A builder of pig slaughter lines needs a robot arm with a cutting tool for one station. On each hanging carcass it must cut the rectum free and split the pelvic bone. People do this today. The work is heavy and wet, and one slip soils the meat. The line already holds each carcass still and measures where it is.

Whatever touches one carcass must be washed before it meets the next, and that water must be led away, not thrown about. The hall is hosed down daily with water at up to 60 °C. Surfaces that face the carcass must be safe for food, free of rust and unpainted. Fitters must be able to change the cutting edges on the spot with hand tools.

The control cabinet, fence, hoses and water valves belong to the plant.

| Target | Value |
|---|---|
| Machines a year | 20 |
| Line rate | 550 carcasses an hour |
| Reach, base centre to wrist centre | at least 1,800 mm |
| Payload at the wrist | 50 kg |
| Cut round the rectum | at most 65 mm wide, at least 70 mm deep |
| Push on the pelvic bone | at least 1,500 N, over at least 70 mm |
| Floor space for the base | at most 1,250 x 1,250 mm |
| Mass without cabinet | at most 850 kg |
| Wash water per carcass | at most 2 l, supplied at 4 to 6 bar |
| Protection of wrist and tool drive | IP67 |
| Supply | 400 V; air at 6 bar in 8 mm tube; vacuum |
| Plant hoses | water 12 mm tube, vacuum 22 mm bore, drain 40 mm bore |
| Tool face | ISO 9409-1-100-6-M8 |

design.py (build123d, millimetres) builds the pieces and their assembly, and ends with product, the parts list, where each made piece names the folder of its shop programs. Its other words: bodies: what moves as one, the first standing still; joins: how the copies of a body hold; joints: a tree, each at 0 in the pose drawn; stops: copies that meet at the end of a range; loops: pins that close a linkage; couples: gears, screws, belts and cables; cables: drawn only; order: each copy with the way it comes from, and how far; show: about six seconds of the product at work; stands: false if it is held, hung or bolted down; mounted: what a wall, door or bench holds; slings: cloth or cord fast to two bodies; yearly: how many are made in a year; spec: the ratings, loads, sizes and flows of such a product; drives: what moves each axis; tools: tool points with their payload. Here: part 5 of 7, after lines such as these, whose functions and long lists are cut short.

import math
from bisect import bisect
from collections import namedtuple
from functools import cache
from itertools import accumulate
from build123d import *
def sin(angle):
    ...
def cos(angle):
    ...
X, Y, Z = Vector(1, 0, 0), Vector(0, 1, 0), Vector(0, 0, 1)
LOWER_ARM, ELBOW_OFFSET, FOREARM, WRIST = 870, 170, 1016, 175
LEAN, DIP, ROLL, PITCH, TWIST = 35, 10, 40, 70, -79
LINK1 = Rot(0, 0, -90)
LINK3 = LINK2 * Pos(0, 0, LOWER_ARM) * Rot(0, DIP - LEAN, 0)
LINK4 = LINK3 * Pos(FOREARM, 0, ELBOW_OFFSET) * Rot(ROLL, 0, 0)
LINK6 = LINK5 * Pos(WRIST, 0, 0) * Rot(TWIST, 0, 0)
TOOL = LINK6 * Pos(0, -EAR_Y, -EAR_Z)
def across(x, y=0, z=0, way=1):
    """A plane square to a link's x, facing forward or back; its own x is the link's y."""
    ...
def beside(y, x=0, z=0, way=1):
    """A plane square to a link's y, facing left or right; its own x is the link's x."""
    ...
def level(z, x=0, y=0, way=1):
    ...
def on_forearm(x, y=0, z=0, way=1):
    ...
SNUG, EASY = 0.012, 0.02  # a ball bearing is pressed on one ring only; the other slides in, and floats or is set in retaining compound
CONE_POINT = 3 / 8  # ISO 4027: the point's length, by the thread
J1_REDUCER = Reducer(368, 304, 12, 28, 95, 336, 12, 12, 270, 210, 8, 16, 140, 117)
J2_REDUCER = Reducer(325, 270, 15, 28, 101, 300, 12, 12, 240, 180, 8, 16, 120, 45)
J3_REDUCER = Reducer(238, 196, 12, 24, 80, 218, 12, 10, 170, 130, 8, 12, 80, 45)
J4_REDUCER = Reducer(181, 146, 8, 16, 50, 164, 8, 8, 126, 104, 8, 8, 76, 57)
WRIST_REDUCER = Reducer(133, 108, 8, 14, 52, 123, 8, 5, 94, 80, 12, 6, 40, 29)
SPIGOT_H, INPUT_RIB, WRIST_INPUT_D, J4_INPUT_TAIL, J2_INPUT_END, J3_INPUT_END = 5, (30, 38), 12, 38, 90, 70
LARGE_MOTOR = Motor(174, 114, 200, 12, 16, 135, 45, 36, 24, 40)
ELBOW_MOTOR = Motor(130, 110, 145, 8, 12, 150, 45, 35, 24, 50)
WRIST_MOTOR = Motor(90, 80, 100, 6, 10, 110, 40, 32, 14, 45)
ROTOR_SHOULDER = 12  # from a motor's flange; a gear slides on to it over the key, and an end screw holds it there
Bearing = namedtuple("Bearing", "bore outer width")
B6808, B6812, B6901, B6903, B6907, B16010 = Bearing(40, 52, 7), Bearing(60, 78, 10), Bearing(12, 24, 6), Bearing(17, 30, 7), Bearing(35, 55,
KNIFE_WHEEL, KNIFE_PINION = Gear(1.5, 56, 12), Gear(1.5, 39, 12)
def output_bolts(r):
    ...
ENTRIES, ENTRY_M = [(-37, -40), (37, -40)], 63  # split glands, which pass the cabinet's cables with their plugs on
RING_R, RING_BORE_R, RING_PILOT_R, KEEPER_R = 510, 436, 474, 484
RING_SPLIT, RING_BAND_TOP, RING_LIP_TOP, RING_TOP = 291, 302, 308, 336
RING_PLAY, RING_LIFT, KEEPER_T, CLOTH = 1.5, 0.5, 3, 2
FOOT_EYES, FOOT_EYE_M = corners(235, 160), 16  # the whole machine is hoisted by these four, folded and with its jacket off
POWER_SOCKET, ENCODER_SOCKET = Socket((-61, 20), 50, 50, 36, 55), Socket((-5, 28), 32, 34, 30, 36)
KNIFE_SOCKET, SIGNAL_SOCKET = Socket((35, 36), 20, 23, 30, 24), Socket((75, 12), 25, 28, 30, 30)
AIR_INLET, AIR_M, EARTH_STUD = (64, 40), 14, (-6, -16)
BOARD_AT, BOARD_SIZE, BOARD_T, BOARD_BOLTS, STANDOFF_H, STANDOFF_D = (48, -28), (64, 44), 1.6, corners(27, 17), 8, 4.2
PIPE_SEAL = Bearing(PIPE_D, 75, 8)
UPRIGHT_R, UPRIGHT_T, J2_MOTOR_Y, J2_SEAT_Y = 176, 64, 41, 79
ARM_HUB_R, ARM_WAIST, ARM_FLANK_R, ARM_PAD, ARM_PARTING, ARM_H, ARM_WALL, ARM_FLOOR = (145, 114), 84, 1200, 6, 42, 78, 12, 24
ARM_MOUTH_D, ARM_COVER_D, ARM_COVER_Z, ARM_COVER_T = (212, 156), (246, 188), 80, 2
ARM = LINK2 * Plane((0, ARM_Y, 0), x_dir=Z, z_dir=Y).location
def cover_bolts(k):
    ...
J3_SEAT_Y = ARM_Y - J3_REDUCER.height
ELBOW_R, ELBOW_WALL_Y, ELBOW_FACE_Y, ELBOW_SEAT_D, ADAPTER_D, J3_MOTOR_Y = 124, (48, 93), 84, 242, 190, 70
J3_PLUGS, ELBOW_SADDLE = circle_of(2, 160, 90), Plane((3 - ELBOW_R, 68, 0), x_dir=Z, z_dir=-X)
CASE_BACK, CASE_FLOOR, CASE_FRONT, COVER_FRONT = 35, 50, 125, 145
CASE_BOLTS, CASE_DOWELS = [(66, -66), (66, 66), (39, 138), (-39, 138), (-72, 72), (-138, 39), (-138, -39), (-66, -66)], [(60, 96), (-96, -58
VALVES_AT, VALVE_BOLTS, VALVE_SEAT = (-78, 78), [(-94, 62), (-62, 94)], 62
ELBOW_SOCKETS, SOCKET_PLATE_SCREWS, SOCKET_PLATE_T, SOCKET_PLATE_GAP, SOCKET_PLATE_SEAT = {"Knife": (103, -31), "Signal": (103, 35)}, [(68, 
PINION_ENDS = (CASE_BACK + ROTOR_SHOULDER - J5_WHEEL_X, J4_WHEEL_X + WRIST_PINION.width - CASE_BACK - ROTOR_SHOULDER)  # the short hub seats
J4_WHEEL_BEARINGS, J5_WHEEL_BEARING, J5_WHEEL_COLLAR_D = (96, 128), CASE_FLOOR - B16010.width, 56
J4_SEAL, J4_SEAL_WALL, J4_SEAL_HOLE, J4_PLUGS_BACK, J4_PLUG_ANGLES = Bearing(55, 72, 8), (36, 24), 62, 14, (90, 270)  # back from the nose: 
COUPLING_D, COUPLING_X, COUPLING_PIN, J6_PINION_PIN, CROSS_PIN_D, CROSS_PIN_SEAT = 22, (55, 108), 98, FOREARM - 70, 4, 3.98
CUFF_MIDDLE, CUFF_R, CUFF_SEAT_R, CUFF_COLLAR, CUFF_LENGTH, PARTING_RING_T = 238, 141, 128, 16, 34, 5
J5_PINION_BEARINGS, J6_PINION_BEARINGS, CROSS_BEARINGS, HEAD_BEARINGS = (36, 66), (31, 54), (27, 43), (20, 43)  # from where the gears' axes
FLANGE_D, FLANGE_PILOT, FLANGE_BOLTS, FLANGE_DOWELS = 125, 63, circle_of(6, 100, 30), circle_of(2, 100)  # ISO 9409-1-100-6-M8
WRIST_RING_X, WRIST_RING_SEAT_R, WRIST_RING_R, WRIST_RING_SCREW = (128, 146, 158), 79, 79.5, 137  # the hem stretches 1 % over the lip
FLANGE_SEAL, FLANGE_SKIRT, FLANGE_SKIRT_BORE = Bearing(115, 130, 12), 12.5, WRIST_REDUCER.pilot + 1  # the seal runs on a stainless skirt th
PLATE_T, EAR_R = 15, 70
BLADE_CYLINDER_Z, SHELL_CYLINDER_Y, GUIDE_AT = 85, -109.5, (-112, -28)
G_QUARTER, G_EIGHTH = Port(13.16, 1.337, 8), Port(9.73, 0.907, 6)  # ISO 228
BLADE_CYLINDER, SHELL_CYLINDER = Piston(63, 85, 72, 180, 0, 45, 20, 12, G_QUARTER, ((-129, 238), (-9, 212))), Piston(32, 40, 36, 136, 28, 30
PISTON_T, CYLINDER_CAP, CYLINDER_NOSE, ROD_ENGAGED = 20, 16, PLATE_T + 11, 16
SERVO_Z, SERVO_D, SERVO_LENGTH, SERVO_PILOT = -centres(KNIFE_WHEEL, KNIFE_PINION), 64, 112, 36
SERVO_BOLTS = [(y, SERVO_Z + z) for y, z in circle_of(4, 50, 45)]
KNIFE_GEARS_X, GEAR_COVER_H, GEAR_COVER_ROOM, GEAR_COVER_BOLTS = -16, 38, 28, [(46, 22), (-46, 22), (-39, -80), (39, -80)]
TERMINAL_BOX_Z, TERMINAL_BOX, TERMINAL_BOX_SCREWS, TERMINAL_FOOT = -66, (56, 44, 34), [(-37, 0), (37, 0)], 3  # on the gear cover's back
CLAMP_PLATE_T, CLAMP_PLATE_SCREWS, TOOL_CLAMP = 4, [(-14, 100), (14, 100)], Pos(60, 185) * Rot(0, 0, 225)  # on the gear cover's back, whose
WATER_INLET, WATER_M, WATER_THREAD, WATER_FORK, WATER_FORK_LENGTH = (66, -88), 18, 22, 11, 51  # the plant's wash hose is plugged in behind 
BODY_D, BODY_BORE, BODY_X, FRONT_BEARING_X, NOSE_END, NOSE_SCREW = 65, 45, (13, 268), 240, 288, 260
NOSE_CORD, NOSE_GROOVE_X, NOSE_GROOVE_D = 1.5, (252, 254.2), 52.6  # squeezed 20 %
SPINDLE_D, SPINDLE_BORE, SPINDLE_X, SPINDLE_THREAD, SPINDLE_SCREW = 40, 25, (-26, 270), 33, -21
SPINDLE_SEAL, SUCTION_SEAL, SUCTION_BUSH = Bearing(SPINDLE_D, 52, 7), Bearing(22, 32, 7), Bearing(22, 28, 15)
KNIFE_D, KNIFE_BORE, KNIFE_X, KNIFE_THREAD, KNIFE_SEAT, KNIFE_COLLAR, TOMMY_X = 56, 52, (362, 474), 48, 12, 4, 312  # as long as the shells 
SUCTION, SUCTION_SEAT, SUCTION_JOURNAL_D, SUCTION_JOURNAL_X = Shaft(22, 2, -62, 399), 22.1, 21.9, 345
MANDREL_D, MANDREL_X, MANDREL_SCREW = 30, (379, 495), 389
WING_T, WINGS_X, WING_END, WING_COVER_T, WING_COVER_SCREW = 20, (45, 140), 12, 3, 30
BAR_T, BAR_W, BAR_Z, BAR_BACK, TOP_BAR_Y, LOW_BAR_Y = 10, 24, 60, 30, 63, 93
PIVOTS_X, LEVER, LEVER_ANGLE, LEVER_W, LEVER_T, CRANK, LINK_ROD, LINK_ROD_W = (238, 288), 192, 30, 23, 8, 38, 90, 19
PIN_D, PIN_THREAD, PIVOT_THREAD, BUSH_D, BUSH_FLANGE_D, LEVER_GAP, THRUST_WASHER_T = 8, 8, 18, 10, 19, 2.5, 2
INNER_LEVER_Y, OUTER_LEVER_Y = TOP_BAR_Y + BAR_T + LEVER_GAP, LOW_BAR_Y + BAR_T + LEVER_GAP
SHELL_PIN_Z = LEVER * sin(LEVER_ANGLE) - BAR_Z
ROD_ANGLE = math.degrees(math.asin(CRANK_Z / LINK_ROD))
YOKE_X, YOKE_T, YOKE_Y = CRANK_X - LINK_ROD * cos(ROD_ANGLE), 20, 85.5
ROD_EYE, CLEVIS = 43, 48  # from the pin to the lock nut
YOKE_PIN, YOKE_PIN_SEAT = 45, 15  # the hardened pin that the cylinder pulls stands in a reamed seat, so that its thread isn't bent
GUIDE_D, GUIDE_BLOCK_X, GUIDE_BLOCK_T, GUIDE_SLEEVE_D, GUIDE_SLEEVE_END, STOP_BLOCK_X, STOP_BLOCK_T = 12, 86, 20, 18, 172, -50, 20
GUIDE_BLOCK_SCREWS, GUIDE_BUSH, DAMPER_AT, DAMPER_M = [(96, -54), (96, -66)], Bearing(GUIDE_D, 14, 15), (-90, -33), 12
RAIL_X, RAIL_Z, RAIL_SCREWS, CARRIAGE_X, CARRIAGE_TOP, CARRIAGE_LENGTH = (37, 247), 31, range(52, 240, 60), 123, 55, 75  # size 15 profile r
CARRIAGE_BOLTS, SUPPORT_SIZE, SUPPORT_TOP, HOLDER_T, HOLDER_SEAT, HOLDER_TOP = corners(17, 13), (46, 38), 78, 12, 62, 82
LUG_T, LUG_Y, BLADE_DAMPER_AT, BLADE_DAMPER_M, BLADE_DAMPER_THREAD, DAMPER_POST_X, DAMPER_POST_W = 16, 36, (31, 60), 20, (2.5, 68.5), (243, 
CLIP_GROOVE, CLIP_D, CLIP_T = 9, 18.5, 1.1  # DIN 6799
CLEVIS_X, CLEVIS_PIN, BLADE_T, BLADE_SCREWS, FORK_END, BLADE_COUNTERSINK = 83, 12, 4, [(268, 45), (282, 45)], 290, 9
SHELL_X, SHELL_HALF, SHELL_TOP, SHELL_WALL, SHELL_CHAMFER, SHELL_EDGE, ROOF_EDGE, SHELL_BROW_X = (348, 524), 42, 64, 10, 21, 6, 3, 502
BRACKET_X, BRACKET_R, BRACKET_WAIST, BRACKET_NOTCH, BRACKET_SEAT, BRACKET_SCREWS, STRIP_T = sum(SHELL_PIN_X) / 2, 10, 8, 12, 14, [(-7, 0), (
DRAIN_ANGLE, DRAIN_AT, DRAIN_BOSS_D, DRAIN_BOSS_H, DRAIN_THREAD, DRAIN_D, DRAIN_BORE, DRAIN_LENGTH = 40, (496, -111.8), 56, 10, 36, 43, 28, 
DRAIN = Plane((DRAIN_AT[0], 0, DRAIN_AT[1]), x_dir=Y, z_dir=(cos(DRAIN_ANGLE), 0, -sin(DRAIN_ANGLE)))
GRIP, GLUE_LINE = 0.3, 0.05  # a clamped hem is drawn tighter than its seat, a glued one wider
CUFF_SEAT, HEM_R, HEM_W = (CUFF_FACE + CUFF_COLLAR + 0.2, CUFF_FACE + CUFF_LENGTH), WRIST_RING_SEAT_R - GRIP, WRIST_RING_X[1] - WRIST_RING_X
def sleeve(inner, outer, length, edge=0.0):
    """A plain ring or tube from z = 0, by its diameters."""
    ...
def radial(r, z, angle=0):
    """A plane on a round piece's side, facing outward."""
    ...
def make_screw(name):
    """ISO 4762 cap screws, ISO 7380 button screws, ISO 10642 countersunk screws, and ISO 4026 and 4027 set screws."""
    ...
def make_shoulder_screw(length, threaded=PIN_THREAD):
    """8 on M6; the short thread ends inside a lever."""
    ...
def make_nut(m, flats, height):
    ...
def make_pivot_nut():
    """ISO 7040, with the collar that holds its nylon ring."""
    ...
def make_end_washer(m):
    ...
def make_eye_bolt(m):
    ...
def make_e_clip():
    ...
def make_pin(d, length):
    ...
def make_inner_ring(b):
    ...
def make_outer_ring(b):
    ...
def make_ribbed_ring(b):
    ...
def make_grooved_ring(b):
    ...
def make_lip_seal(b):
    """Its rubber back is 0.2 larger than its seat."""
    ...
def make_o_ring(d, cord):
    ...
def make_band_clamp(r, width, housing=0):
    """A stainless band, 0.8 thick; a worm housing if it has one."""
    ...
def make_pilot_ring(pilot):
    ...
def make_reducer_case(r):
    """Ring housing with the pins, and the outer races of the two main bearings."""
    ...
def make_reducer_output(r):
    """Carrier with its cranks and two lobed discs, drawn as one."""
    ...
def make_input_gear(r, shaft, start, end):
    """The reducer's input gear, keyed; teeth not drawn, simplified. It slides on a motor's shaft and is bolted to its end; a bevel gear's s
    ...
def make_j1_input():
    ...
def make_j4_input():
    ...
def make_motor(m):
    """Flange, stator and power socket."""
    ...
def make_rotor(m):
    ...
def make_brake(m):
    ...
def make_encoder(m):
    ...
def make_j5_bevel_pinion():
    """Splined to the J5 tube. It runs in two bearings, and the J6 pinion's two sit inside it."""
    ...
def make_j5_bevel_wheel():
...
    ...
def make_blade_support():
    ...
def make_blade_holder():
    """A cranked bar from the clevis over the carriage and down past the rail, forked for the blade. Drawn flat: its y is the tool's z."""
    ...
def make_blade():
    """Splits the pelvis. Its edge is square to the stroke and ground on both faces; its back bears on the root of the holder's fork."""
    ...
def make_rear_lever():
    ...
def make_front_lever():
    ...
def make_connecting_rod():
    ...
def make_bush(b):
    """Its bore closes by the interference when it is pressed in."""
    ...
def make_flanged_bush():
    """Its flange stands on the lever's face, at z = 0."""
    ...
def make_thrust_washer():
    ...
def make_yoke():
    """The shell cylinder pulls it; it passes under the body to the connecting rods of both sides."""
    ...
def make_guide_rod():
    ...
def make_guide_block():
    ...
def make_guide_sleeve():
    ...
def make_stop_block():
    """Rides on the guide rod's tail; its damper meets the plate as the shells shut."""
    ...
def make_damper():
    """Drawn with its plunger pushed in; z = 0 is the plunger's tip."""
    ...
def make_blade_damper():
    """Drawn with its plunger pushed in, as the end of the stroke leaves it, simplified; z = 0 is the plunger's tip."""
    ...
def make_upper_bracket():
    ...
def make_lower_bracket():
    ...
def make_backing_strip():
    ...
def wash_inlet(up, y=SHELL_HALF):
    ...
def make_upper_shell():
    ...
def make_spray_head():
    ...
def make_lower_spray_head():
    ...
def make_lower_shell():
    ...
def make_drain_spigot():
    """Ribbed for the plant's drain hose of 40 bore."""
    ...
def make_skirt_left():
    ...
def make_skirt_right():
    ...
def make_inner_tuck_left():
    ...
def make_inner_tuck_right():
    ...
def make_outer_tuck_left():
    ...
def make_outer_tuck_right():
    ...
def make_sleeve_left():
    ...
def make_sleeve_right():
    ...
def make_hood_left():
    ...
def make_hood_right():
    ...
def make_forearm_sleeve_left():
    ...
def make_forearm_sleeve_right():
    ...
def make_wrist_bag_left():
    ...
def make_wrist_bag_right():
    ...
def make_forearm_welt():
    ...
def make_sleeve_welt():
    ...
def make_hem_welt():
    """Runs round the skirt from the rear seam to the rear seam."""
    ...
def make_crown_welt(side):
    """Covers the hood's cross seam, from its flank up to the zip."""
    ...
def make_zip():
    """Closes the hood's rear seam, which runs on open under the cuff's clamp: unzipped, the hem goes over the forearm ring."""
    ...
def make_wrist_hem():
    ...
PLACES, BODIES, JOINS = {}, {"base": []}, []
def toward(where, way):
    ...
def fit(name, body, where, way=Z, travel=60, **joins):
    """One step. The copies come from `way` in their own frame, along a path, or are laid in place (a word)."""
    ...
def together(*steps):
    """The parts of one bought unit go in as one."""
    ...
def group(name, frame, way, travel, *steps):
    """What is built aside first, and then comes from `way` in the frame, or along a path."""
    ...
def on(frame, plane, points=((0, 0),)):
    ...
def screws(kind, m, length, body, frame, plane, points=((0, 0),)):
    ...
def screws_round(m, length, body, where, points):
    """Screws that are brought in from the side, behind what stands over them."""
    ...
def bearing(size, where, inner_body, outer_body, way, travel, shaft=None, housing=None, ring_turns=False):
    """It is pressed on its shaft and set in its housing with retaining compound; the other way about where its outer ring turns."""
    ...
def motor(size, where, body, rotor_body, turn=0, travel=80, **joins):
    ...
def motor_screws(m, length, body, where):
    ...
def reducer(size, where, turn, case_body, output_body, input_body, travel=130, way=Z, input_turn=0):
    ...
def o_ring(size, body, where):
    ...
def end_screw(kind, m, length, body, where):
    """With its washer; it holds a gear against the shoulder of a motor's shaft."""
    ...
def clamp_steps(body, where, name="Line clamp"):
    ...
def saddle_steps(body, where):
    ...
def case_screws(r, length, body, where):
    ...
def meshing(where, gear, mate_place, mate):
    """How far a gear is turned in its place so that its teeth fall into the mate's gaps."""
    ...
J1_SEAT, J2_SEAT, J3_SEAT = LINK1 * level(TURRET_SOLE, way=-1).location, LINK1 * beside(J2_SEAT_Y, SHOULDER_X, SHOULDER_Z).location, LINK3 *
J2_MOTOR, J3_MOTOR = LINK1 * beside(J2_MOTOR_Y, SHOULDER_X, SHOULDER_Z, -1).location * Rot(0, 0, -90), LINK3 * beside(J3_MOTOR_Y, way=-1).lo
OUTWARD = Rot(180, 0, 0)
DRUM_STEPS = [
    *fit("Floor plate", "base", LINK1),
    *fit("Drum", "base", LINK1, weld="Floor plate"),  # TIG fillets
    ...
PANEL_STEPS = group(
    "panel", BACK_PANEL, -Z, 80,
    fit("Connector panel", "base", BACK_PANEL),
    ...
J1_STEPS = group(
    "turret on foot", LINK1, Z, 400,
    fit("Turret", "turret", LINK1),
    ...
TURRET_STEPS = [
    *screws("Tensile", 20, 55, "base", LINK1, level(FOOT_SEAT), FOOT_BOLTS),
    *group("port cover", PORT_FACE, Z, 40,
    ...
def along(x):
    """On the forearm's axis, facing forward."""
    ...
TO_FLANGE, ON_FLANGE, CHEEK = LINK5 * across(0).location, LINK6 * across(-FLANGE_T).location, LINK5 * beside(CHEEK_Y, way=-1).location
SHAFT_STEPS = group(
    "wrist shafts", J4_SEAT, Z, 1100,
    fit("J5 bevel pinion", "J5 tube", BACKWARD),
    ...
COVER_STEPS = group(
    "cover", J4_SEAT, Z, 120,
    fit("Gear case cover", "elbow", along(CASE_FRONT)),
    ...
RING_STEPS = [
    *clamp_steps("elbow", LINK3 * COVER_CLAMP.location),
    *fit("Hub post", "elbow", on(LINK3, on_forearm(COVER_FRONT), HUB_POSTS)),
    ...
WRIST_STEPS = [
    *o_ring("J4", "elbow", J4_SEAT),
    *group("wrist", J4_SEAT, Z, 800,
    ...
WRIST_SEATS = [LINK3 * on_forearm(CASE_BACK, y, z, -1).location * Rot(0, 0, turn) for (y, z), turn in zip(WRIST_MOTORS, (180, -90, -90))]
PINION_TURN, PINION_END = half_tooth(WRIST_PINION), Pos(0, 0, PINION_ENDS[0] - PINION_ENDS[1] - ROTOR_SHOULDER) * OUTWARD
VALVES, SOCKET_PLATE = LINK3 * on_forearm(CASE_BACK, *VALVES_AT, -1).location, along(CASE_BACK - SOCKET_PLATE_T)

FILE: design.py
ELBOW_STEPS = group(
    "elbow", LINK3, -Y, 400,
    fit("Elbow case", "elbow", LINK3),
    fit("Dowel", "elbow", on(LINK3, on_forearm(CASE_FRONT - 10), CASE_DOWELS), Z, 30, press="Elbow case"),
    COVER_STEPS,
    screws_round(10, 40, "elbow", along(COVER_FRONT), CASE_BOLTS),
    bearing("16010", along(J5_WHEEL_BEARING), "J5 tube", "elbow", -Z, 30),
    RING_STEPS, WRIST_STEPS,
    *(o_ring("Wrist motor", "elbow", seat) for seat in WRIST_SEATS),
    group("J4 motor", WRIST_SEATS[0], Z, 220,
          motor("Wrist", WRIST_SEATS[0], "elbow", "J4 rotor", PINION_TURN),
          fit("Wrist pinion", "J4 rotor", WRIST_SEATS[0] * Pos(0, 0, -PINION_ENDS[1] - ROTOR_SHOULDER) * Rot(0, 0, PINION_TURN), -Z),
          end_screw("Cap", 5, 30, "J4 rotor", WRIST_SEATS[0] * PINION_END)),
    group("J5 motor", WRIST_SEATS[1], Z, 220,
          motor("Wrist", WRIST_SEATS[1], "elbow", "J5 rotor", PINION_TURN),
          fit("Wrist pinion", "J5 rotor", WRIST_SEATS[1] * Pos(0, 0, PINION_ENDS[0] - ROTOR_SHOULDER) * Rot(0, 0, PINION_TURN) * OUTWARD, Z),
          end_screw("Cap", 5, 30, "J5 rotor", WRIST_SEATS[1] * PINION_END)),
    motor("Wrist", WRIST_SEATS[2], "elbow", "J6 shaft", 180, 220),
    *(motor_screws(WRIST_MOTOR, 20, "elbow", seat) for seat in WRIST_SEATS),
    fit("Valve island", "elbow", VALVES, Z, 220),
    screws("Cap", 5, 16, "elbow", LINK3, on_forearm(CASE_BACK - 6, way=-1), [(y, -z) for y, z in VALVE_BOLTS]),
    group("socket plate", LINK3, Y, 80,
          fit("Socket plate", "elbow", SOCKET_PLATE),
          *(fit(f"{name} socket", "elbow", SOCKET_PLATE * Pos(*centre, SOCKET_PLATE_T)) + fit(f"{name} socket nut", "elbow", SOCKET_PLATE * Pos(*centre) * OUTWARD) for name, centre in ELBOW_SOCKETS.items())),
    screws("Cap", 6, 10, "elbow", SOCKET_PLATE, level(0, way=-1), SOCKET_PLATE_SCREWS),
    group("J3 motor", LINK3, Y, 300,
          fit("J3 adapter", "elbow", LINK3 * beside(J3_MOTOR_Y).location),
          fit("Grease plug", "elbow", on(J3_MOTOR, Plane.XY, J3_PLUGS), Z, 30),
          o_ring("Elbow motor", "elbow", J3_MOTOR),
          motor("Elbow", J3_MOTOR, "elbow", "J3 rotor"),
          motor_screws(ELBOW_MOTOR, 25, "elbow", J3_MOTOR)),
    o_ring("J3", "elbow", J3_SEAT),
    reducer("J3", J3_SEAT, LEAN - DIP, "elbow", "lower arm", "J3 rotor"),
    case_screws(J3_REDUCER, 60, "elbow", J3_SEAT),
    screws("Tensile", 8, 65, "J3 rotor", J3_SEAT, level(J3_INPUT_END)),
    saddle_steps("elbow", LINK3 * ELBOW_SADDLE.location))
ARM_STEPS = [
    *screws("Tensile", 12, 45, "lower arm", ARM, level(ARM_FLOOR, LOWER_ARM), output_bolts(J3_REDUCER)),
    *fit("Elbow cover", "lower arm", ARM * Pos(LOWER_ARM, 0, ARM_COVER_Z)),
    *screws("Button", 5, 10, "lower arm", ARM, level(ARM_COVER_Z + ARM_COVER_T, LOWER_ARM), cover_bolts(1)),
]
JOINS += [["J6 output pinion-1", "J6 reducer input-1", "press"], ["Inner ring 16010-1", "J5 wheel-1", "glue"], *([f"Outer ring 6808-{k}", "Wrist case-1", "glue"] for k in (1, 2))]


# ---- Tool
def forward(x, y=0, z=0):
    return TOOL * across(x, y, z).location


SIDES = {"near": -1, "far": 1}
FLAT = TOOL * Plane.XZ.location
SERVO, BLADE_AXIS, SHELL_AXIS = forward(PLATE_T, 0, SERVO_Z), forward(0, 0, BLADE_CYLINDER_Z), forward(0, SHELL_CYLINDER_Y)
CARRIAGE = TOOL * Pos(CARRIAGE_X, 0, CARRIAGE_TOP)
CLEVIS_EYE = TOOL * beside(0, CLEVIS_X, BLADE_CYLINDER_Z, -1).location
DRAIN_SEAT = DRAIN.offset(DRAIN_BOSS_H)
COVER_BACK = TOOL * across(-GEAR_COVER_H, way=-1).location
LOOP_CLAMP = COVER_BACK * Pos(0, 0, CLAMP_PLATE_T) * TOOL_CLAMP
BOX_SEAT, KNIFE_TURN = TOOL * across(-GEAR_COVER_H, 0, TERMINAL_BOX_Z, -1).location, meshing(SERVO, KNIFE_PINION, forward(0), KNIFE_WHEEL)


def wing_steps(s):
    """The wing is the same on both sides, turned about."""
    return [step for x in WINGS_X for step in fit("Wing", "tool", TOOL * Pos(x, 0, 0) * Rot(0, 0, 90 - 90 * s), Y, 80, weld="Body")]


def bar_steps(s):
    cover = TOOL * Pos(sum(WINGS_X) / 2, 0, 0) * Rot(0, 0, 90 - 90 * s) * WING_FACE.location
    steps = [*fit("Wing cover", "tool", cover), *screws("Button", 5, 12, "tool", cover, level(WING_COVER_T), wing_cover_screws())]
    for name, y, z in (("Top bar", TOP_BAR_Y, BAR_Z), ("Low bar", LOW_BAR_Y, -BAR_Z)):
        steps += fit(name, "tool", TOOL * beside(s * (y + BAR_T / 2), 0, z, -1).location, Z * -s)
        steps += screws("Button", 8, 20, "tool", TOOL, beside(s * (y + BAR_T), 0, z, s), [(x, 0) for x in WINGS_X])
    return steps


def cylinder_steps(name, c, axis, body, seat):
    return [*together(fit(f"{name} cylinder", "tool", axis, -Z, 260), fit(f"{name} piston", body, axis)),
            *fit(f"{name} cylinder nut", "tool", axis * Pos(0, 0, PLATE_T), Z, 200),
            *fit(f"{name} rod nut", body, axis * Pos(0, 0, seat - c.thread / 2), Z, 40),
            *(step for port in ports(c) for step in fit(f"Fitting {c.port.tube}", "tool", axis * port.location, Z, 20))]


def shell_steps(name, z):
    body, steps = f"{name.lower()} shell", []
    steps += fit(f"{name} shell", body, TOOL)
    for s in SIDES.values():
        steps += fit("Backing strip", body, TOOL * beside(s * (SHELL_HALF - SHELL_WALL - STRIP_T), BRACKET_X, z, s).location, [Z * -5, Y * (s * z / abs(z)) * 60])
        steps += fit(f"{name} bracket", body, TOOL * beside(s * SHELL_HALF, BRACKET_X, z, s).location)
        steps += screws("Cap", 5, 30, body, TOOL, beside(s * (SHELL_HALF + BRACKET_SEAT), BRACKET_X, z, s), BRACKET_SCREWS)
    steps += fit("Spray head", body, TOOL, -Z) if z > 0 else fit("Lower spray head", body, TOOL, Z)
    steps += fit("Water union", body, TOOL * wash_inlet(z).location, Z, 30)
    if z < 0:
        steps += fit("Drain spigot", body, TOOL * DRAIN_SEAT.location, Z, 30)
    return group(body, TOOL, Z * (z / abs(z)), 80, steps)


def link_at(x, y, z, angle, s):
    """A lever or rod with its first eye at x, z and its middle plane at y; it rises by the angle, and its own z points to side s."""
    return TOOL * Plane((x, y, z), x_dir=(cos(angle), 0, sin(angle)), z_dir=Y * s).location


def pin_steps(link_place, x, body):
    """A thrust washer behind the link, and a shoulder screw through its bush; in the bars a nut locks it."""
    seat = link_place * Pos(x, 0, -LEVER_T / 2 - LEVER_GAP)
    washer, pin = fit("Thrust washer", body, seat * Pos(0, 0, 0.1), Z, 10), fit("Pivot screw" if body == "tool" else "Shoulder screw 12", body, seat * Pos(0, 0, 12), Z, 40)
    return washer, pin + (fit("Pivot nut", body, seat * Pos(0, 0, -BAR_T) * OUTWARD, Z, 10) if body == "tool" else [])


def link_steps(name, body, where, eyes, path=None):
    """eyes: where along the link, and the body that carries the pin there; None for a pin that is fitted later. path: in the tool's frame."""
    link_step, washers, bushes, pins = fit(name, body, where), [], [], []
    for x, carrier in eyes:
        if carrier:
            bushes += fit("Flanged bush", body, where * Pos(x, 0, LEVER_T / 2), Z, 20, press=name)
            washer, pin = pin_steps(where, x, carrier)
            washers, pins = washers + washer, pins + pin
        else:
            bushes += fit("Plain bush", body, where * Pos(x, 0, -LEVER_T / 2), Z, 20, press=name)
    return [*washers, *(group(body, TOOL, path, 0, link_step, bushes) if path else group(body, where, Z, 25, link_step, bushes)), *pins]


def rod_eye_steps():
    """The rod is turned in its eye until the shells' rims meet, and then locked."""
    return [*fit("Rod eye", "yoke", SHELL_AXIS * Pos(0, 0, YOKE_X) * Rot(0, 0, 90), [Z * (ROD_ENGAGED + 1), Y * 60]),
            *fit("Plain bush", "yoke", TOOL * beside(SHELL_CYLINDER_Y + LEVER_T / 2, YOKE_X, way=-1).location, Z, 20, press="Rod eye")]


def linkage_steps(side, s):
    steps, past_the_ear = [], [X * 25, Y * s * 50]
    for shell, y, up, rod_y, rod_way in (("lower", INNER_LEVER_Y, -1, INNER_LEVER_Y + LEVER_T + LEVER_GAP, s), ("upper", OUTER_LEVER_Y, 1, OUTER_LEVER_Y - LEVER_T - LEVER_GAP, -s)):
        rod = link_steps("Connecting rod", f"{side} {shell} rod", link_at(YOKE_X, s * (rod_y + LEVER_T / 2), 0, -up * ROD_ANGLE, rod_way), [(0, None), (LINK_ROD, f"{side} {shell} front lever")], past_the_ear)
        levers = [step for end, x in zip(("rear", "front"), PIVOTS_X)
                  for step in link_steps(f"{end.capitalize()} lever", f"{side} {shell} {end} lever", link_at(x, s * (y + LEVER_T / 2), -up * BAR_Z, up * LEVER_ANGLE, s), [(0, "tool"), (LEVER, f"{shell} shell")])]
        if rod_way == s:
            steps += levers + rod
        else:  # the outer rod lies inside its lever, and its pin goes in from the inside
            eye = rod_eye_steps() if side == "near" else []
            steps += rod[1:3] + [{**rod[0], "from": toward(TOOL, Y * s)}] + eye + levers + rod[3:]
    return steps


TOOL_STEPS = group(
    "tool", TOOL, X, 80,
    fit("Mounting plate", "tool", forward(0)),
    fit("Body", "tool", TOOL, X, weld="Mounting plate"),  # TIG fillets, here and on the wings and the post
    wing_steps(-1), wing_steps(1),
    fit("Damper post", "tool", TOOL, Y + Z, 40, weld="Body"),
    bearing("6907", forward(0), "spindle", "tool", -Z, 30, housing="Mounting plate"),
    fit("Spindle", "spindle", forward(0), Z, 320, press="Inner ring 6907"),
    bearing("6907", forward(FRONT_BEARING_X), "spindle", "tool", Z, 50, shaft="Spindle"),
    group("nose", TOOL, X, 60,
          fit("Nose cap", "tool", forward(0)),
          fit("Nose O-ring", "tool", forward(sum(NOSE_GROOVE_X) / 2), -Z, 10)),
    fit("Spindle seal", "tool", forward(NOSE_END - SPINDLE_SEAL.width), Z, 20, press="Nose cap"),
    *(screws("Set", 5, 5, "tool", TOOL, beside(s * (BODY_D / 2 - 0.05), NOSE_SCREW, way=s)) for s in SIDES.values()),
    fit("Knife holder", "spindle", forward(0)),

    fit("Suction bush", "spindle", forward(KNIFE_X[0] + KNIFE_SEAT - SUCTION_SEAL.width - SUCTION_BUSH.width), Z, 30, press="Knife holder"),
    fit("Suction seal", "spindle", forward(KNIFE_X[0] + KNIFE_SEAT - SUCTION_SEAL.width), Z, 20, press="Knife holder"),
    fit("Knife wheel", "spindle", forward(KNIFE_GEARS_X), -Z),
    fit("Grub screw M5x8", "spindle", forward(SPINDLE_SCREW) * radial((B6907.bore + SNUG) / 2 - CONE_POINT * 5 + 8, 0).location, Z, 30),  # its point sits in the spindle's dimple
    o_ring("Servo", "tool", SERVO),
    together(fit("Servo", "tool", SERVO, [Z * 35, Y * -60]), fit("Servo rotor", "knife rotor", SERVO * Rot(0, 0, KNIFE_TURN))),
    screws("Button", 5, 25, "tool", TOOL, across(0, way=-1), [(y, -z) for y, z in SERVO_BOLTS]),
    fit("Knife pinion", "knife rotor", forward(KNIFE_GEARS_X, 0, SERVO_Z) * Rot(0, 0, KNIFE_TURN), -Z),
    end_screw("Button", 5, 12, "knife rotor", forward(KNIFE_GEARS_X, 0, SERVO_Z) * OUTWARD),
    group("gear cover", TOOL, -X, 460,
          fit("Gear cover", "tool", forward(0)),
          fit("Suction tube", "tool", forward(SUCTION.start), Z, 70, weld="Gear cover")),
    screws("Cap", 5, 50, "tool", TOOL, across(-GEAR_COVER_H, way=-1), [(y, -z) for y, z in GEAR_COVER_BOLTS]),
    fit("Clamp plate", "tool", COVER_BACK),
    screws("Button", 5, 10, "tool", COVER_BACK, level(CLAMP_PLATE_T), CLAMP_PLATE_SCREWS),
    clamp_steps("tool", LOOP_CLAMP),
    fit("Terminal box", "tool", BOX_SEAT),
    screws("Cap", 5, 10, "tool", BOX_SEAT, level(TERMINAL_FOOT), TERMINAL_BOX_SCREWS),
    fit("Water union", "tool", TOOL * across(0, *WATER_INLET, -1).location, Z, 30),
    fit("Water fork", "tool", forward(PLATE_T, *WATER_INLET), Z, 12),
    fit("Mandrel", "tool", forward(0)),
    screws("Set", 4, 4, "tool", forward(0), radial(MANDREL_D / 2, MANDREL_SCREW)),
    fit("Knife", "spindle", forward(0), Z, 140),
    bar_steps(-1), bar_steps(1),
    together(fit("Rail", "tool", TOOL * Pos(0, 0, RAIL_Z)), fit("Carriage", "blade", TOOL * Pos(CARRIAGE_X, 0, RAIL_Z))),
    screws("Cap", 4, 16, "tool", TOOL, level(RAIL_Z + 10), [(x, 0) for x in RAIL_SCREWS if abs(x - CARRIAGE_X) > CARRIAGE_LENGTH / 2 + 5]),
    [{**step, "aside": {"Carriage-1": toward(TOOL, X * BLADE_CYLINDER.stroke)}} for step in screws("Cap", 4, 16, "tool", TOOL, level(RAIL_Z + 10), [(x, 0) for x in RAIL_SCREWS if abs(x - CARRIAGE_X) <= CARRIAGE_LENGTH / 2 + 5])],
    fit("Blade damper", "tool", forward(CARRIAGE_X - SUPPORT_SIZE[0] / 2 + LUG_T + BLADE_CYLINDER.stroke, *BLADE_DAMPER_AT) * OUTWARD, -Z, 70),
    fit("Blade damper nut", "tool", forward(DAMPER_POST_X[1], *BLADE_DAMPER_AT), Z, 20),
    cylinder_steps("Blade", BLADE_CYLINDER, BLADE_AXIS, "blade", CLEVIS_X - CLEVIS),
    fit("Clevis", "blade", BLADE_AXIS * Pos(0, 0, CLEVIS_X) * Rot(0, 0, 90)),
    group("blade", TOOL, Z, 80,
          fit("Blade support", "blade", CARRIAGE),
          fit("Blade holder", "blade", FLAT, Y, weld="Blade support"),
          fit("Blade", "blade", FLAT, X),
          *(screws("Countersunk", 4, 12, "blade", FLAT, level(-HOLDER_T / 2, *at, -1)) for at in BLADE_SCREWS)),
    screws("Cap", 4, 16, "blade", CARRIAGE, level(10), CARRIAGE_BOLTS),
    fit("Clevis pin", "blade", CLEVIS_EYE, Z, 34),
    fit("E-clip", "blade", CLEVIS_EYE * Pos(0, 0, -12.07 - CLIP_T) * Rot(0, 0, -90), -X, 20, snap="Clevis pin"),
    cylinder_steps("Shell", SHELL_CYLINDER, SHELL_AXIS, "yoke", YOKE_X - ROD_EYE),
    group("guide", TOOL, -Y, 50,
          fit("Guide block", "tool", TOOL),
          fit("Guide sleeve", "tool", forward(GUIDE_BLOCK_X, *GUIDE_AT), glue="Guide block"),
          fit("Guide bush", "tool", forward(GUIDE_BLOCK_X, *GUIDE_AT), -Z, 25, press="Guide sleeve"),
          fit("Guide bush", "tool", forward(GUIDE_SLEEVE_END - GUIDE_BUSH.width, *GUIDE_AT), Z, 25, press="Guide sleeve")),
    screws("Cap", 5, 20, "tool", TOOL, beside(-LOW_BAR_Y - BAR_T - 10, way=-1), GUIDE_BLOCK_SCREWS),
    fit("Yoke", "yoke", TOOL * Pos(YOKE_X, 0, 0), X, 280),
    fit("Guide rod", "yoke", forward(STOP_BLOCK_X + STOP_BLOCK_T, *GUIDE_AT), -Z, 300),
    screws("Cap", 6, 25, "yoke", TOOL, across(YOKE_X + YOKE_T / 2 - 6.5), [GUIDE_AT]),
    fit("Stop block", "yoke", forward(STOP_BLOCK_X), [Z * -2, Y * -60]),
    screws("Cap", 6, 30, "yoke", TOOL, across(STOP_BLOCK_X, *GUIDE_AT, -1)),
    fit("Damper", "yoke", forward(0, *DAMPER_AT), -Z, 80),
    fit("Damper nut", "yoke", forward(STOP_BLOCK_X - DAMPER_M / 2, *DAMPER_AT), -Z, 70),
    shell_steps("Lower", -SHELL_PIN_Z), shell_steps("Upper", SHELL_PIN_Z),
    linkage_steps("near", -1), linkage_steps("far", 1),
    fit(f"Shoulder screw {YOKE_PIN}", "yoke", TOOL * beside(YOKE_PIN_SEAT - YOKE_Y - YOKE_PIN, YOKE_X, way=-1).location, Z, 70),
    fit("Shoulder screw 18", "yoke", TOOL * beside(YOKE_Y + 18, YOKE_X).location, Z, 35))
FLANGE_STEPS = screws("Cap", 8, 20, "tool", LINK6, across(PLATE_T - 8.5), FLANGE_BOLTS)


# ---- Jacket. The sleeve and the wrist bag hang between two moving bodies.
# Its two parts are sewn on the bench and pulled on limp; here each panel is laid on and sewn in place
def cloth_steps(name, body, frame, lift, **joins):
    steps = []
    for side, s in (("left", 1), ("right", -1)):
        seams = {kind: others.format(side) for kind, others in joins.items()}
        if s < 0:
            seams["sew"] = ", ".join(filter(None, (seams.get("sew"), f"{name} left")))
        steps += fit(f"{name} {side}", body, frame, [Z * lift, Y * s * 700] if lift else Y * s, 700, **seams)
    return steps


JACKET_STEPS = [
    *cloth_steps("Skirt", "skirt", LINK1, 16, glue="Hoop"),
    *cloth_steps("Inner tuck", "skirt", LINK1, 0, sew="Skirt {}"),
    *cloth_steps("Outer tuck", "skirt", LINK1, 0, sew="Inner tuck {}"),
    *cloth_steps("Sleeve", "skirt", LINK1, 0, sew="Outer tuck {}"),
    *cloth_steps("Hood", "hood", LINK1, 0, sew="Sleeve {}"),
    *fit("Hem welt", "skirt", LINK1, "wound", sew="Skirt left, Skirt right"),
    *fit("Sleeve welt", "skirt", LINK1, Y, 100, sew="Sleeve left, Hood left"),
    *fit("Left crown welt", "hood", LINK1, "wound", sew="Hood left"),
    *fit("Right crown welt", "hood", LINK1, "wound", sew="Hood right"),
    *fit("Zip", "hood", LINK1, Z, 100, sew="Hood left, Hood right"),
    *fit("Cuff clamp", "hood", along(CUFF_MIDDLE - CUFF_SEAT[0] - 12), "wound", clamp="Hood left, Hood right"),
    *cloth_steps("Forearm sleeve", "forearm sleeve", LINK4, 0),
    *fit("Forearm welt", "forearm sleeve", LINK4, Y, 100, sew="Forearm sleeve left"),
    *fit("Cuff clamp", "forearm sleeve", along(CUFF_MIDDLE + CUFF_SEAT[0] + 2), "wound", clamp="Forearm sleeve left, Forearm sleeve right"),
    *fit("Wrist hem", "head", TO_FLANGE * Pos(0, 0, WRIST_RING_X[0]), "wound", clamp="Wrist ring"),
    *cloth_steps("Wrist bag", "forearm sleeve", LINK4, 0, sew="Forearm sleeve {}, Wrist hem"),
    *fit("Wrist clamp", "head", TO_FLANGE * Pos(0, 0, WRIST_RING_X[1] - 12), "wound", clamp="Wrist hem"),
]
JOINS += [[f"{cloth} {side}-1", cuff, "clamp"] for side in ("left", "right") for cloth, cuff in (("Hood", "Cuff-1"), ("Forearm sleeve", "Cuff-2"))]


def copies(name, piece):
    return [where * piece for where in PLACES[name]]


if __name__ == "__main__":
    assembly = Compound(children=[
        *copies("Floor plate", make_floor_plate()),  # Floor plate
        *copies("Drum", make_drum()),  # Drum
        *copies("Port", make_port()),  # Port
        *copies("Port flange", make_port_flange()),  # Port flange
        *copies("Port cover", make_port_cover()),  # Port cover
        *copies("Duct", make_duct()),  # Duct
        *copies("Split gland", make_bulkhead(ENTRY_M, 62, 25, 30)),  # Split gland
        *copies("Split gland nut", make_nut(ENTRY_M, 68, 6)),  # Split gland nut
        *copies("Drum flange", make_drum_flange()),  # Drum flange
        *copies("Saddle", make_saddle()),  # Saddle
        *copies("Fixed ring", make_fixed_ring()),  # Fixed ring
        *copies("Turning ring", make_turning_ring()),  # Turning ring
        *copies("Ring keeper", make_ring_keeper()),  # Ring keeper
        *copies("Ring band", make_band_clamp(RING_R - 1, RING_BAND_TOP - RING_SPLIT - 1, 26)),  # Ring band
        *copies("Hoop", make_hoop()),  # Hoop
        *copies("Connector panel", make_connector_panel()),  # Connector panel
        *copies("Standoff", sleeve(3, STANDOFF_D, STANDOFF_H)),  # Standoff
        *copies("Battery board", make_battery_board()),  # Battery board
        *copies("Power socket", make_socket(POWER_SOCKET)),  # Power socket
        *copies("Power socket nut", make_socket_nut(POWER_SOCKET)),  # Power socket nut
        *copies("Encoder socket", make_socket(ENCODER_SOCKET)),  # Encoder socket
        *copies("Encoder socket nut", make_socket_nut(ENCODER_SOCKET)),  # Encoder socket nut
        *copies("Knife socket", make_socket(KNIFE_SOCKET)),  # Knife socket
        *copies("Knife socket nut", make_socket_nut(KNIFE_SOCKET)),  # Knife socket nut
        *copies("Signal socket", make_socket(SIGNAL_SOCKET)),  # Signal socket
        *copies("Signal socket nut", make_socket_nut(SIGNAL_SOCKET)),  # Signal socket nut
        *copies("Air union", make_bulkhead(AIR_M, 14, 18, 8.2)),  # Air union
        *copies("Air union nut", make_nut(AIR_M, 18, 4)),  # Air union nut
        *copies("Water union", make_bulkhead(WATER_M, 18, 22, 12.2, WATER_THREAD)),  # Water union
        *copies("Toothed washer", sleeve(6.4, 11, 0.7)),  # Toothed washer
        *copies("Earth nut", make_nut(6, 10, 5.2)),  # Earth nut
        *copies("Earth lug", make_earth_lug()),  # Earth lug
        *copies("Battery box", make_battery_box()),  # Battery box
        *copies("Turret", make_turret()),  # Turret
        *copies("Pipe seal", make_lip_seal(PIPE_SEAL)),  # Pipe seal
        *copies("Grease plug", make_screw("ISO4026 M12x12")),  # Grease plug
        *copies("Small grease plug", make_screw("ISO4026 M8x8")),  # Small grease plug
        *copies("J1 O-ring", make_pilot_ring(J1_REDUCER.pilot)),  # J1 O-ring
        *copies("J1 reducer case", make_reducer_case(J1_REDUCER)),  # J1 reducer case
        *copies("J1 reducer output", make_reducer_output(J1_REDUCER)),  # J1 reducer output
        *copies("J1 reducer input", make_j1_input()),  # J1 reducer input
        *copies("Centre gear", make_centre_gear()),  # Centre gear
        *copies("Foot", make_foot()),  # Foot
        *copies("Cable pipe", make_cable_pipe()),  # Cable pipe
        *copies("Eye bolt", make_eye_bolt(FOOT_EYE_M)),  # Eye bolt
        *copies("Large motor O-ring", make_pilot_ring(LARGE_MOTOR.pilot)),  # Large motor O-ring
        *copies("Large stator", make_motor(LARGE_MOTOR)),  # Large stator
        *copies("Large brake", make_brake(LARGE_MOTOR)),  # Large brake
        *copies("Large encoder", make_encoder(LARGE_MOTOR)),  # Large encoder
        *copies("Large rotor", make_rotor(LARGE_MOTOR)),  # Large rotor
        *copies("J1 pinion", make_j1_pinion()),  # J1 pinion
        *copies("End washer M8", make_end_washer(8)),  # End washer M8
        *copies("J2 O-ring", make_pilot_ring(J2_REDUCER.pilot)),  # J2 O-ring
        *copies("J2 reducer case", make_reducer_case(J2_REDUCER)),  # J2 reducer case
        *copies("J2 reducer output", make_reducer_output(J2_REDUCER)),  # J2 reducer output
        *copies("J2 reducer input", make_input_gear(J2_REDUCER, LARGE_MOTOR.shaft, J2_MOTOR_Y + ROTOR_SHOULDER - J2_SEAT_Y, J2_INPUT_END)),  # J2 reducer input
        *copies("Lower arm", make_lower_arm()),  # Lower arm
        *copies("Grommet", make_grommet()),  # Grommet
        *copies("Shoulder cover", make_shoulder_cover()),  # Shoulder cover
        *copies("J5 bevel pinion", make_j5_bevel_pinion()),  # J5 bevel pinion
        *copies("Inner ring 6808", make_ribbed_ring(B6808)),  # Inner ring 6808
        *copies("Outer ring 6808", make_grooved_ring(B6808)),  # Outer ring 6808
        *copies("J6 bevel pinion", make_j6_bevel_pinion()),  # J6 bevel pinion
        *copies("Inner ring 6903", make_inner_ring(B6903)),  # Inner ring 6903
        *copies("Outer ring 6903", make_outer_ring(B6903)),  # Outer ring 6903
        *copies("J6 shaft", make_j6_shaft()),  # J6 shaft
        *copies("Short cross pin", make_pin(CROSS_PIN_D, 16)),  # Short cross pin
        *copies("Inner ring 6901", make_inner_ring(B6901)),  # Inner ring 6901
        *copies("Outer ring 6901", make_outer_ring(B6901)),  # Outer ring 6901
        *copies("Bearing sleeve", make_bearing_sleeve()),  # Bearing sleeve
        *copies("J6 coupling", make_j6_coupling()),  # J6 coupling
        *copies("Long cross pin", make_pin(CROSS_PIN_D, 20)),  # Long cross pin
        *copies("J5 tube", make_j5_tube()),  # J5 tube
        *copies("J5 stub", make_j5_stub()),  # J5 stub
        *copies("Gear case cover", make_gear_case_cover()),  # Gear case cover
        *copies("Inner ring 6812", make_ribbed_ring(B6812)),  # Inner ring 6812
        *copies("Outer ring 6812", make_grooved_ring(B6812)),  # Outer ring 6812
        *copies("Forearm", make_forearm()),  # Forearm
        *copies("J4 seal", make_lip_seal(J4_SEAL)),  # J4 seal
        *copies("Bearing carrier", make_bearing_carrier()),  # Bearing carrier
        *copies("Wheel spacer", make_wheel_spacer()),  # Wheel spacer
        *copies("Neck spacer", make_neck_spacer()),  # Neck spacer
        *copies("J4 wheel", make_j4_wheel()),  # J4 wheel
        *copies("J5 wheel", make_j5_wheel()),  # J5 wheel
        *copies("Inner ring 16010", make_ribbed_ring(B16010)),  # Inner ring 16010
        *copies("Outer ring 16010", make_grooved_ring(B16010)),  # Outer ring 16010
        *copies("Hub post", make_hub_post()),  # Hub post
        *copies("Ring hub", make_ring_hub()),  # Ring hub
        *copies("Cuff", make_cuff()),  # Cuff
        *copies("Parting ring", make_parting_ring()),  # Parting ring
        *copies("Hub keeper", make_hub_keeper()),  # Hub keeper
        *copies("J4 O-ring", make_pilot_ring(J4_REDUCER.pilot)),  # J4 O-ring
        *copies("Wrist case", make_wrist_case()),  # Wrist case
        *copies("J4 reducer case", make_reducer_case(J4_REDUCER)),  # J4 reducer case
        *copies("J4 reducer output", make_reducer_output(J4_REDUCER)),  # J4 reducer output
        *copies("J4 reducer input", make_j4_input()),  # J4 reducer input
        *copies("J4 tube", make_j4_tube()),  # J4 tube
        *copies("J4 stub", make_j4_stub()),  # J4 stub
        *copies("Cross shaft", make_cross_shaft(CROSS_BEARINGS)),  # Cross shaft
        *copies("Head shaft", make_cross_shaft(HEAD_BEARINGS)),  # Head shaft
        *copies("Circlip", make_circlip()),  # Circlip
        *copies("End cap", make_end_cap()),  # End cap
        *copies("Left cheek", make_left_cheek()),  # Left cheek
        *copies("Cheek cover", make_cheek_cover()),  # Cheek cover
        *copies("Cheek pinion", make_cheek_pinion()),  # Cheek pinion
        *copies("Cheek idler", make_cheek_idler()),  # Cheek idler
        *copies("Idler axle", make_idler_axle()),  # Idler axle
        *copies("Wrist O-ring", make_pilot_ring(WRIST_REDUCER.pilot)),  # Wrist O-ring
        *copies("J5 reducer case", make_reducer_case(WRIST_REDUCER)),  # J5 reducer case
        *copies("J5 reducer output", make_reducer_output(WRIST_REDUCER)),  # J5 reducer output
        *copies("J5 reducer input", make_input_gear(WRIST_REDUCER, WRIST_INPUT_D, -10, 44)),  # J5 reducer input
        *copies("J5 bevel wheel", make_j5_bevel_wheel()),  # J5 bevel wheel
        *copies("Wrist head", make_wrist_head()),  # Wrist head
        *copies("Long spacer", make_long_spacer()),  # Long spacer
        *copies("Short spacer", make_short_spacer()),  # Short spacer
        *copies("J6 output pinion", make_j6_output_pinion()),  # J6 output pinion
        *copies("J6 reducer case", make_reducer_case(WRIST_REDUCER)),  # J6 reducer case
        *copies("J6 reducer output", make_reducer_output(WRIST_REDUCER)),  # J6 reducer output
        *copies("J6 reducer input", make_input_gear(WRIST_REDUCER, WRIST_INPUT_D, -WRIST_REDUCER.sunk, 44)),  # J6 reducer input
        *copies("Wrist ring", make_wrist_ring()),  # Wrist ring
        *copies("Flange seal", make_lip_seal(FLANGE_SEAL)),  # Flange seal
        *copies("Line boot 8", make_line_boot(8)),  # Line boot 8
        *copies("Line boot 6", make_line_boot(6)),  # Line boot 6
        *copies("Tool flange", make_tool_flange()),  # Tool flange
        *copies("Dowel", make_pin(8, 20)),  # Dowel
        *copies("Flange dowel", make_pin(8, 20)),  # Flange dowel
        *copies("Cheek plate", make_cheek_plate()),  # Cheek plate
        *copies("Line clamp", make_line_clamp()),  # Line clamp
        *copies("Guide arm", make_guide_arm()),  # Guide arm
        *copies("Line guide", make_line_guide()),  # Line guide
        *copies("Elbow case", make_elbow_case()),  # Elbow case
        *copies("Wrist motor O-ring", make_pilot_ring(WRIST_MOTOR.pilot)),  # Wrist motor O-ring
        *copies("Wrist stator", make_motor(WRIST_MOTOR)),  # Wrist stator
        *copies("Wrist brake", make_brake(WRIST_MOTOR)),  # Wrist brake
        *copies("Wrist encoder", make_encoder(WRIST_MOTOR)),  # Wrist encoder
        *copies("Wrist rotor", make_rotor(WRIST_MOTOR)),  # Wrist rotor
        *copies("Wrist pinion", make_wrist_pinion()),  # Wrist pinion
        *copies("End washer M5", make_end_washer(5)),  # End washer M5
        *copies("Valve island", make_valve_island()),  # Valve island
        *copies("Socket plate", make_socket_plate()),  # Socket plate
        *copies("J3 adapter", make_j3_adapter()),  # J3 adapter
        *copies("Elbow motor O-ring", make_pilot_ring(ELBOW_MOTOR.pilot)),  # Elbow motor O-ring
        *copies("Elbow stator", make_motor(ELBOW_MOTOR)),  # Elbow stator
        *copies("Elbow brake", make_brake(ELBOW_MOTOR)),  # Elbow brake
        *copies("Elbow encoder", make_encoder(ELBOW_MOTOR)),  # Elbow encoder
        *copies("Elbow rotor", make_rotor(ELBOW_MOTOR)),  # Elbow rotor
        *copies("J3 O-ring", make_pilot_ring(J3_REDUCER.pilot)),  # J3 O-ring
        *copies("J3 reducer case", make_reducer_case(J3_REDUCER)),  # J3 reducer case
        *copies("J3 reducer output", make_reducer_output(J3_REDUCER)),  # J3 reducer output
        *copies("J3 reducer input", make_input_gear(J3_REDUCER, ELBOW_MOTOR.shaft, J3_MOTOR_Y + ROTOR_SHOULDER - J3_SEAT_Y, J3_INPUT_END)),  # J3 reducer input
        *copies("Elbow cover", make_elbow_cover()),  # Elbow cover
        *copies("Mounting plate", make_mounting_plate()),  # Mounting plate
        *copies("Body", make_body()),  # Body
        *copies("Wing", make_wing()),  # Wing
        *copies("Damper post", make_damper_post()),  # Damper post
        *copies("Inner ring 6907", make_inner_ring(B6907)),  # Inner ring 6907
        *copies("Outer ring 6907", make_outer_ring(B6907)),  # Outer ring 6907
        *copies("Spindle", make_spindle()),  # Spindle
        *copies("Nose cap", make_nose_cap()),  # Nose cap
        *copies("Nose O-ring", make_o_ring(52, NOSE_CORD)),  # Nose O-ring
        *copies("Spindle seal", make_lip_seal(SPINDLE_SEAL)),  # Spindle seal
        *copies("Knife holder", make_knife_holder()),  # Knife holder
        *copies("Suction bush", make_bush(SUCTION_BUSH)),  # Suction bush
        *copies("Suction seal", make_lip_seal(SUCTION_SEAL)),  # Suction seal
        *copies("Knife wheel", make_knife_wheel()),  # Knife wheel
        *copies("Servo O-ring", make_pilot_ring(SERVO_PILOT)),  # Servo O-ring
        *copies("Servo", make_servo()),  # Servo
        *copies("Servo rotor", make_servo_rotor()),  # Servo rotor
        *copies("Knife pinion", make_knife_pinion()),  # Knife pinion
        *copies("Gear cover", make_gear_cover()),  # Gear cover
        *copies("Suction tube", make_suction_tube()),  # Suction tube
        *copies("Terminal box", make_terminal_box()),  # Terminal box
        *copies("Clamp plate", make_clamp_plate()),  # Clamp plate
        *copies("Water fork", make_water_fork()),  # Water fork
        *copies("Mandrel", make_mandrel()),  # Mandrel
        *copies("Knife", make_knife()),  # Knife
        *copies("Wing cover", make_wing_cover()),  # Wing cover
        *copies("Top bar", make_top_bar()),  # Top bar
        *copies("Low bar", make_low_bar()),  # Low bar
        *copies("Rail", make_rail()),  # Rail
        *copies("Carriage", make_carriage()),  # Carriage
        *copies("Blade damper", make_blade_damper()),  # Blade damper
        *copies("Blade damper nut", make_nut(BLADE_DAMPER_M, 24, 6)),  # Blade damper nut
        *copies("Blade cylinder", make_cylinder(BLADE_CYLINDER)),  # Blade cylinder
        *copies("Blade piston", make_piston(BLADE_CYLINDER, -CYLINDER_CAP - BLADE_CYLINDER.stroke - PISTON_T, CLEVIS_X - CLEVIS)),  # Blade piston
        *copies("Blade cylinder nut", make_nut(BLADE_CYLINDER.nose, 58, 10)),  # Blade cylinder nut
        *copies("Blade rod nut", make_nut(BLADE_CYLINDER.thread, 18, 6)),  # Blade rod nut
        *copies("Fitting 8", make_push_in_fitting(G_QUARTER)),  # Fitting 8
        *copies("Clevis", make_clevis()),  # Clevis
        *copies("Blade support", make_blade_support()),  # Blade support
        *copies("Blade holder", make_blade_holder()),  # Blade holder
        *copies("Blade", make_blade()),  # Blade
        *copies("Clevis pin", make_clevis_pin()),  # Clevis pin
        *copies("E-clip", make_e_clip()),  # E-clip
        *copies("Shell cylinder", make_cylinder(SHELL_CYLINDER)),  # Shell cylinder
        *copies("Shell piston", make_piston(SHELL_CYLINDER, -CYLINDER_CAP - PISTON_T, YOKE_X - ROD_EYE)),  # Shell piston
        *copies("Shell cylinder nut", make_nut(SHELL_CYLINDER.nose, 36, 10)),  # Shell cylinder nut
        *copies("Shell rod nut", make_nut(SHELL_CYLINDER.thread, 16, 5)),  # Shell rod nut
        *copies("Fitting 6", make_push_in_fitting(G_EIGHTH)),  # Fitting 6
        *copies("Guide block", make_guide_block()),  # Guide block
        *copies("Guide sleeve", make_guide_sleeve()),  # Guide sleeve
        *copies("Guide bush", make_bush(GUIDE_BUSH)),  # Guide bush
        *copies("Yoke", make_yoke()),  # Yoke
        *copies("Guide rod", make_guide_rod()),  # Guide rod
        *copies("Stop block", make_stop_block()),  # Stop block
        *copies("Damper", make_damper()),  # Damper
        *copies("Damper nut", make_nut(DAMPER_M, 18, 6)),  # Damper nut
        *copies("Lower shell", make_lower_shell()),  # Lower shell
        *copies("Backing strip", make_backing_strip()),  # Backing strip
        *copies("Lower bracket", make_lower_bracket()),  # Lower bracket
        *copies("Drain spigot", make_drain_spigot()),  # Drain spigot
        *copies("Upper shell", make_upper_shell()),  # Upper shell
        *copies("Spray head", make_spray_head()),  # Spray head

        *copies("Lower spray head", make_lower_spray_head()),  # Lower spray head
        *copies("Upper bracket", make_upper_bracket()),  # Upper bracket
        *copies("Connecting rod", make_connecting_rod()),  # Connecting rod
        *copies("Plain bush", make_bush(Bearing(PIN_D, BUSH_D, LEVER_T))),  # Plain bush
        *copies("Flanged bush", make_flanged_bush()),  # Flanged bush
        *copies("Thrust washer", make_thrust_washer()),  # Thrust washer
        *copies("Shoulder screw 12", make_shoulder_screw(12)),  # Shoulder screw 12
        *copies("Pivot screw", make_shoulder_screw(12, PIVOT_THREAD)),  # Pivot screw
        *copies("Pivot nut", make_pivot_nut()),  # Pivot nut
        *copies("Rear lever", make_rear_lever()),  # Rear lever
        *copies("Front lever", make_front_lever()),  # Front lever
        *copies("Rod eye", make_rod_eye()),  # Rod eye
        *copies("Shoulder screw 45", make_shoulder_screw(YOKE_PIN)),  # Shoulder screw 45
        *copies("Shoulder screw 18", make_shoulder_screw(18)),  # Shoulder screw 18
        *copies("Skirt left", make_skirt_left()),  # Skirt left
        *copies("Skirt right", make_skirt_right()),  # Skirt right
        *copies("Inner tuck left", make_inner_tuck_left()),  # Inner tuck left
        *copies("Inner tuck right", make_inner_tuck_right()),  # Inner tuck right
        *copies("Outer tuck left", make_outer_tuck_left()),  # Outer tuck left
        *copies("Outer tuck right", make_outer_tuck_right()),  # Outer tuck right
        *copies("Sleeve left", make_sleeve_left()),  # Sleeve left
        *copies("Sleeve right", make_sleeve_right()),  # Sleeve right
        *copies("Hood left", make_hood_left()),  # Hood left
        *copies("Hood right", make_hood_right()),  # Hood right
        *copies("Zip", make_zip()),  # Zip
        *copies("Hem welt", make_hem_welt()),  # Hem welt
        *copies("Sleeve welt", make_sleeve_welt()),  # Sleeve welt
        *copies("Left crown welt", make_crown_welt(1)),  # Left crown welt
        *copies("Right crown welt", make_crown_welt(-1)),  # Right crown welt
        *copies("Forearm welt", make_forearm_welt()),  # Forearm welt
        *copies("Cuff clamp", make_band_clamp(CUFF_SEAT_R + CLOTH - 2 * GRIP, 10)),  # Cuff clamp
        *copies("Forearm sleeve left", make_forearm_sleeve_left()),  # Forearm sleeve left
        *copies("Forearm sleeve right", make_forearm_sleeve_right()),  # Forearm sleeve right
        *copies("Wrist hem", make_wrist_hem()),  # Wrist hem
        *copies("Wrist bag left", make_wrist_bag_left()),  # Wrist bag left
        *copies("Wrist bag right", make_wrist_bag_right()),  # Wrist bag right
        *copies("Wrist clamp", make_band_clamp(WRIST_RING_SEAT_R + CLOTH - 2 * GRIP, 10)),  # Wrist clamp
        *copies("Button screw M4x8", make_screw("ISO7380 M4x8")),  # Button screw M4x8
        *copies("Button screw M5x10", make_screw("ISO7380 M5x10")),  # Button screw M5x10
        *copies("Button screw M5x12", make_screw("ISO7380 M5x12")),  # Button screw M5x12
        *copies("Button screw M5x25", make_screw("ISO7380 M5x25")),  # Button screw M5x25
        *copies("Button screw M8x20", make_screw("ISO7380 M8x20")),  # Button screw M8x20
        *copies("Cap screw M3x6", make_screw("ISO4762 M3x6")),  # Cap screw M3x6
        *copies("Cap screw M4x16", make_screw("ISO4762 M4x16")),  # Cap screw M4x16
        *copies("Cap screw M5x10", make_screw("ISO4762 M5x10")),  # Cap screw M5x10
        *copies("Cap screw M5x16", make_screw("ISO4762 M5x16")),  # Cap screw M5x16
        *copies("Cap screw M5x20", make_screw("ISO4762 M5x20")),  # Cap screw M5x20
        *copies("Cap screw M5x30", make_screw("ISO4762 M5x30")),  # Cap screw M5x30
        *copies("Cap screw M5x50", make_screw("ISO4762 M5x50")),  # Cap screw M5x50
        *copies("Cap screw M6x10", make_screw("ISO4762 M6x10")),  # Cap screw M6x10
        *copies("Cap screw M6x16", make_screw("ISO4762 M6x16")),  # Cap screw M6x16
        *copies("Cap screw M6x25", make_screw("ISO4762 M6x25")),  # Cap screw M6x25
        *copies("Cap screw M6x30", make_screw("ISO4762 M6x30")),  # Cap screw M6x30
        *copies("Cap screw M6x60", make_screw("ISO4762 M6x60")),  # Cap screw M6x60
        *copies("Cap screw M8x20", make_screw("ISO4762 M8x20")),  # Cap screw M8x20
        *copies("Cap screw M8x150", make_screw("ISO4762 M8x150")),  # Cap screw M8x150
        *copies("Countersunk screw M4x12", make_screw("ISO10642 M4x12")),  # Countersunk screw M4x12
        *copies("Countersunk screw M5x25", make_screw("ISO10642 M5x25")),  # Countersunk screw M5x25
        *copies("Grub screw M5x8", make_screw("ISO4027 M5x8")),  # Grub screw M5x8
        *copies("Set screw M4x4", make_screw("ISO4026 M4x4")),  # Set screw M4x4
        *copies("Set screw M5x5", make_screw("ISO4026 M5x5")),  # Set screw M5x5
        *copies("Set screw M5x20", make_screw("ISO4026 M5x20")),  # Set screw M5x20
        *copies("Tensile screw M5x25", make_screw("ISO4762 M5x25")),  # Tensile screw M5x25
        *copies("Tensile screw M6x16", make_screw("ISO4762 M6x16")),  # Tensile screw M6x16
        *copies("Tensile screw M6x20", make_screw("ISO4762 M6x20")),  # Tensile screw M6x20
        *copies("Tensile screw M6x30", make_screw("ISO4762 M6x30")),  # Tensile screw M6x30
        *copies("Tensile screw M8x20", make_screw("ISO4762 M8x20")),  # Tensile screw M8x20
        *copies("Tensile screw M8x25", make_screw("ISO4762 M8x25")),  # Tensile screw M8x25
        *copies("Tensile screw M8x35", make_screw("ISO4762 M8x35")),  # Tensile screw M8x35
        *copies("Tensile screw M8x60", make_screw("ISO4762 M8x60")),  # Tensile screw M8x60
        *copies("Tensile screw M8x65", make_screw("ISO4762 M8x65")),  # Tensile screw M8x65
        *copies("Tensile screw M8x100", make_screw("ISO4762 M8x100")),  # Tensile screw M8x100
        *copies("Tensile screw M10x30", make_screw("ISO4762 M10x30")),  # Tensile screw M10x30
        *copies("Tensile screw M10x40", make_screw("ISO4762 M10x40")),  # Tensile screw M10x40
        *copies("Tensile screw M10x60", make_screw("ISO4762 M10x60")),  # Tensile screw M10x60
        *copies("Tensile screw M12x35", make_screw("ISO4762 M12x35")),  # Tensile screw M12x35
        *copies("Tensile screw M12x45", make_screw("ISO4762 M12x45")),  # Tensile screw M12x45
        *copies("Tensile screw M12x50", make_screw("ISO4762 M12x50")),  # Tensile screw M12x50
        *copies("Tensile screw M16x50", make_screw("ISO4762 M16x50")),  # Tensile screw M16x50
        *copies("Tensile screw M16x55", make_screw("ISO4762 M16x55")),  # Tensile screw M16x55
        *copies("Tensile screw M20x55", make_screw("ISO4762 M20x55")),  # Tensile screw M20x55
    ])


# ======== The product

STEEL, STAINLESS, IRON, GEAR_STEEL = "mild steel S235", "stainless steel 304", "ductile iron", "case-hardening steel 16MnCr5"
YELLOW, WHITE, BLUE, BLACK, BRUSHED = "#f2c200 paint", "#f1eee4 plastic", "#1554b4 plastic", "#16171a plastic", "stainless steel"
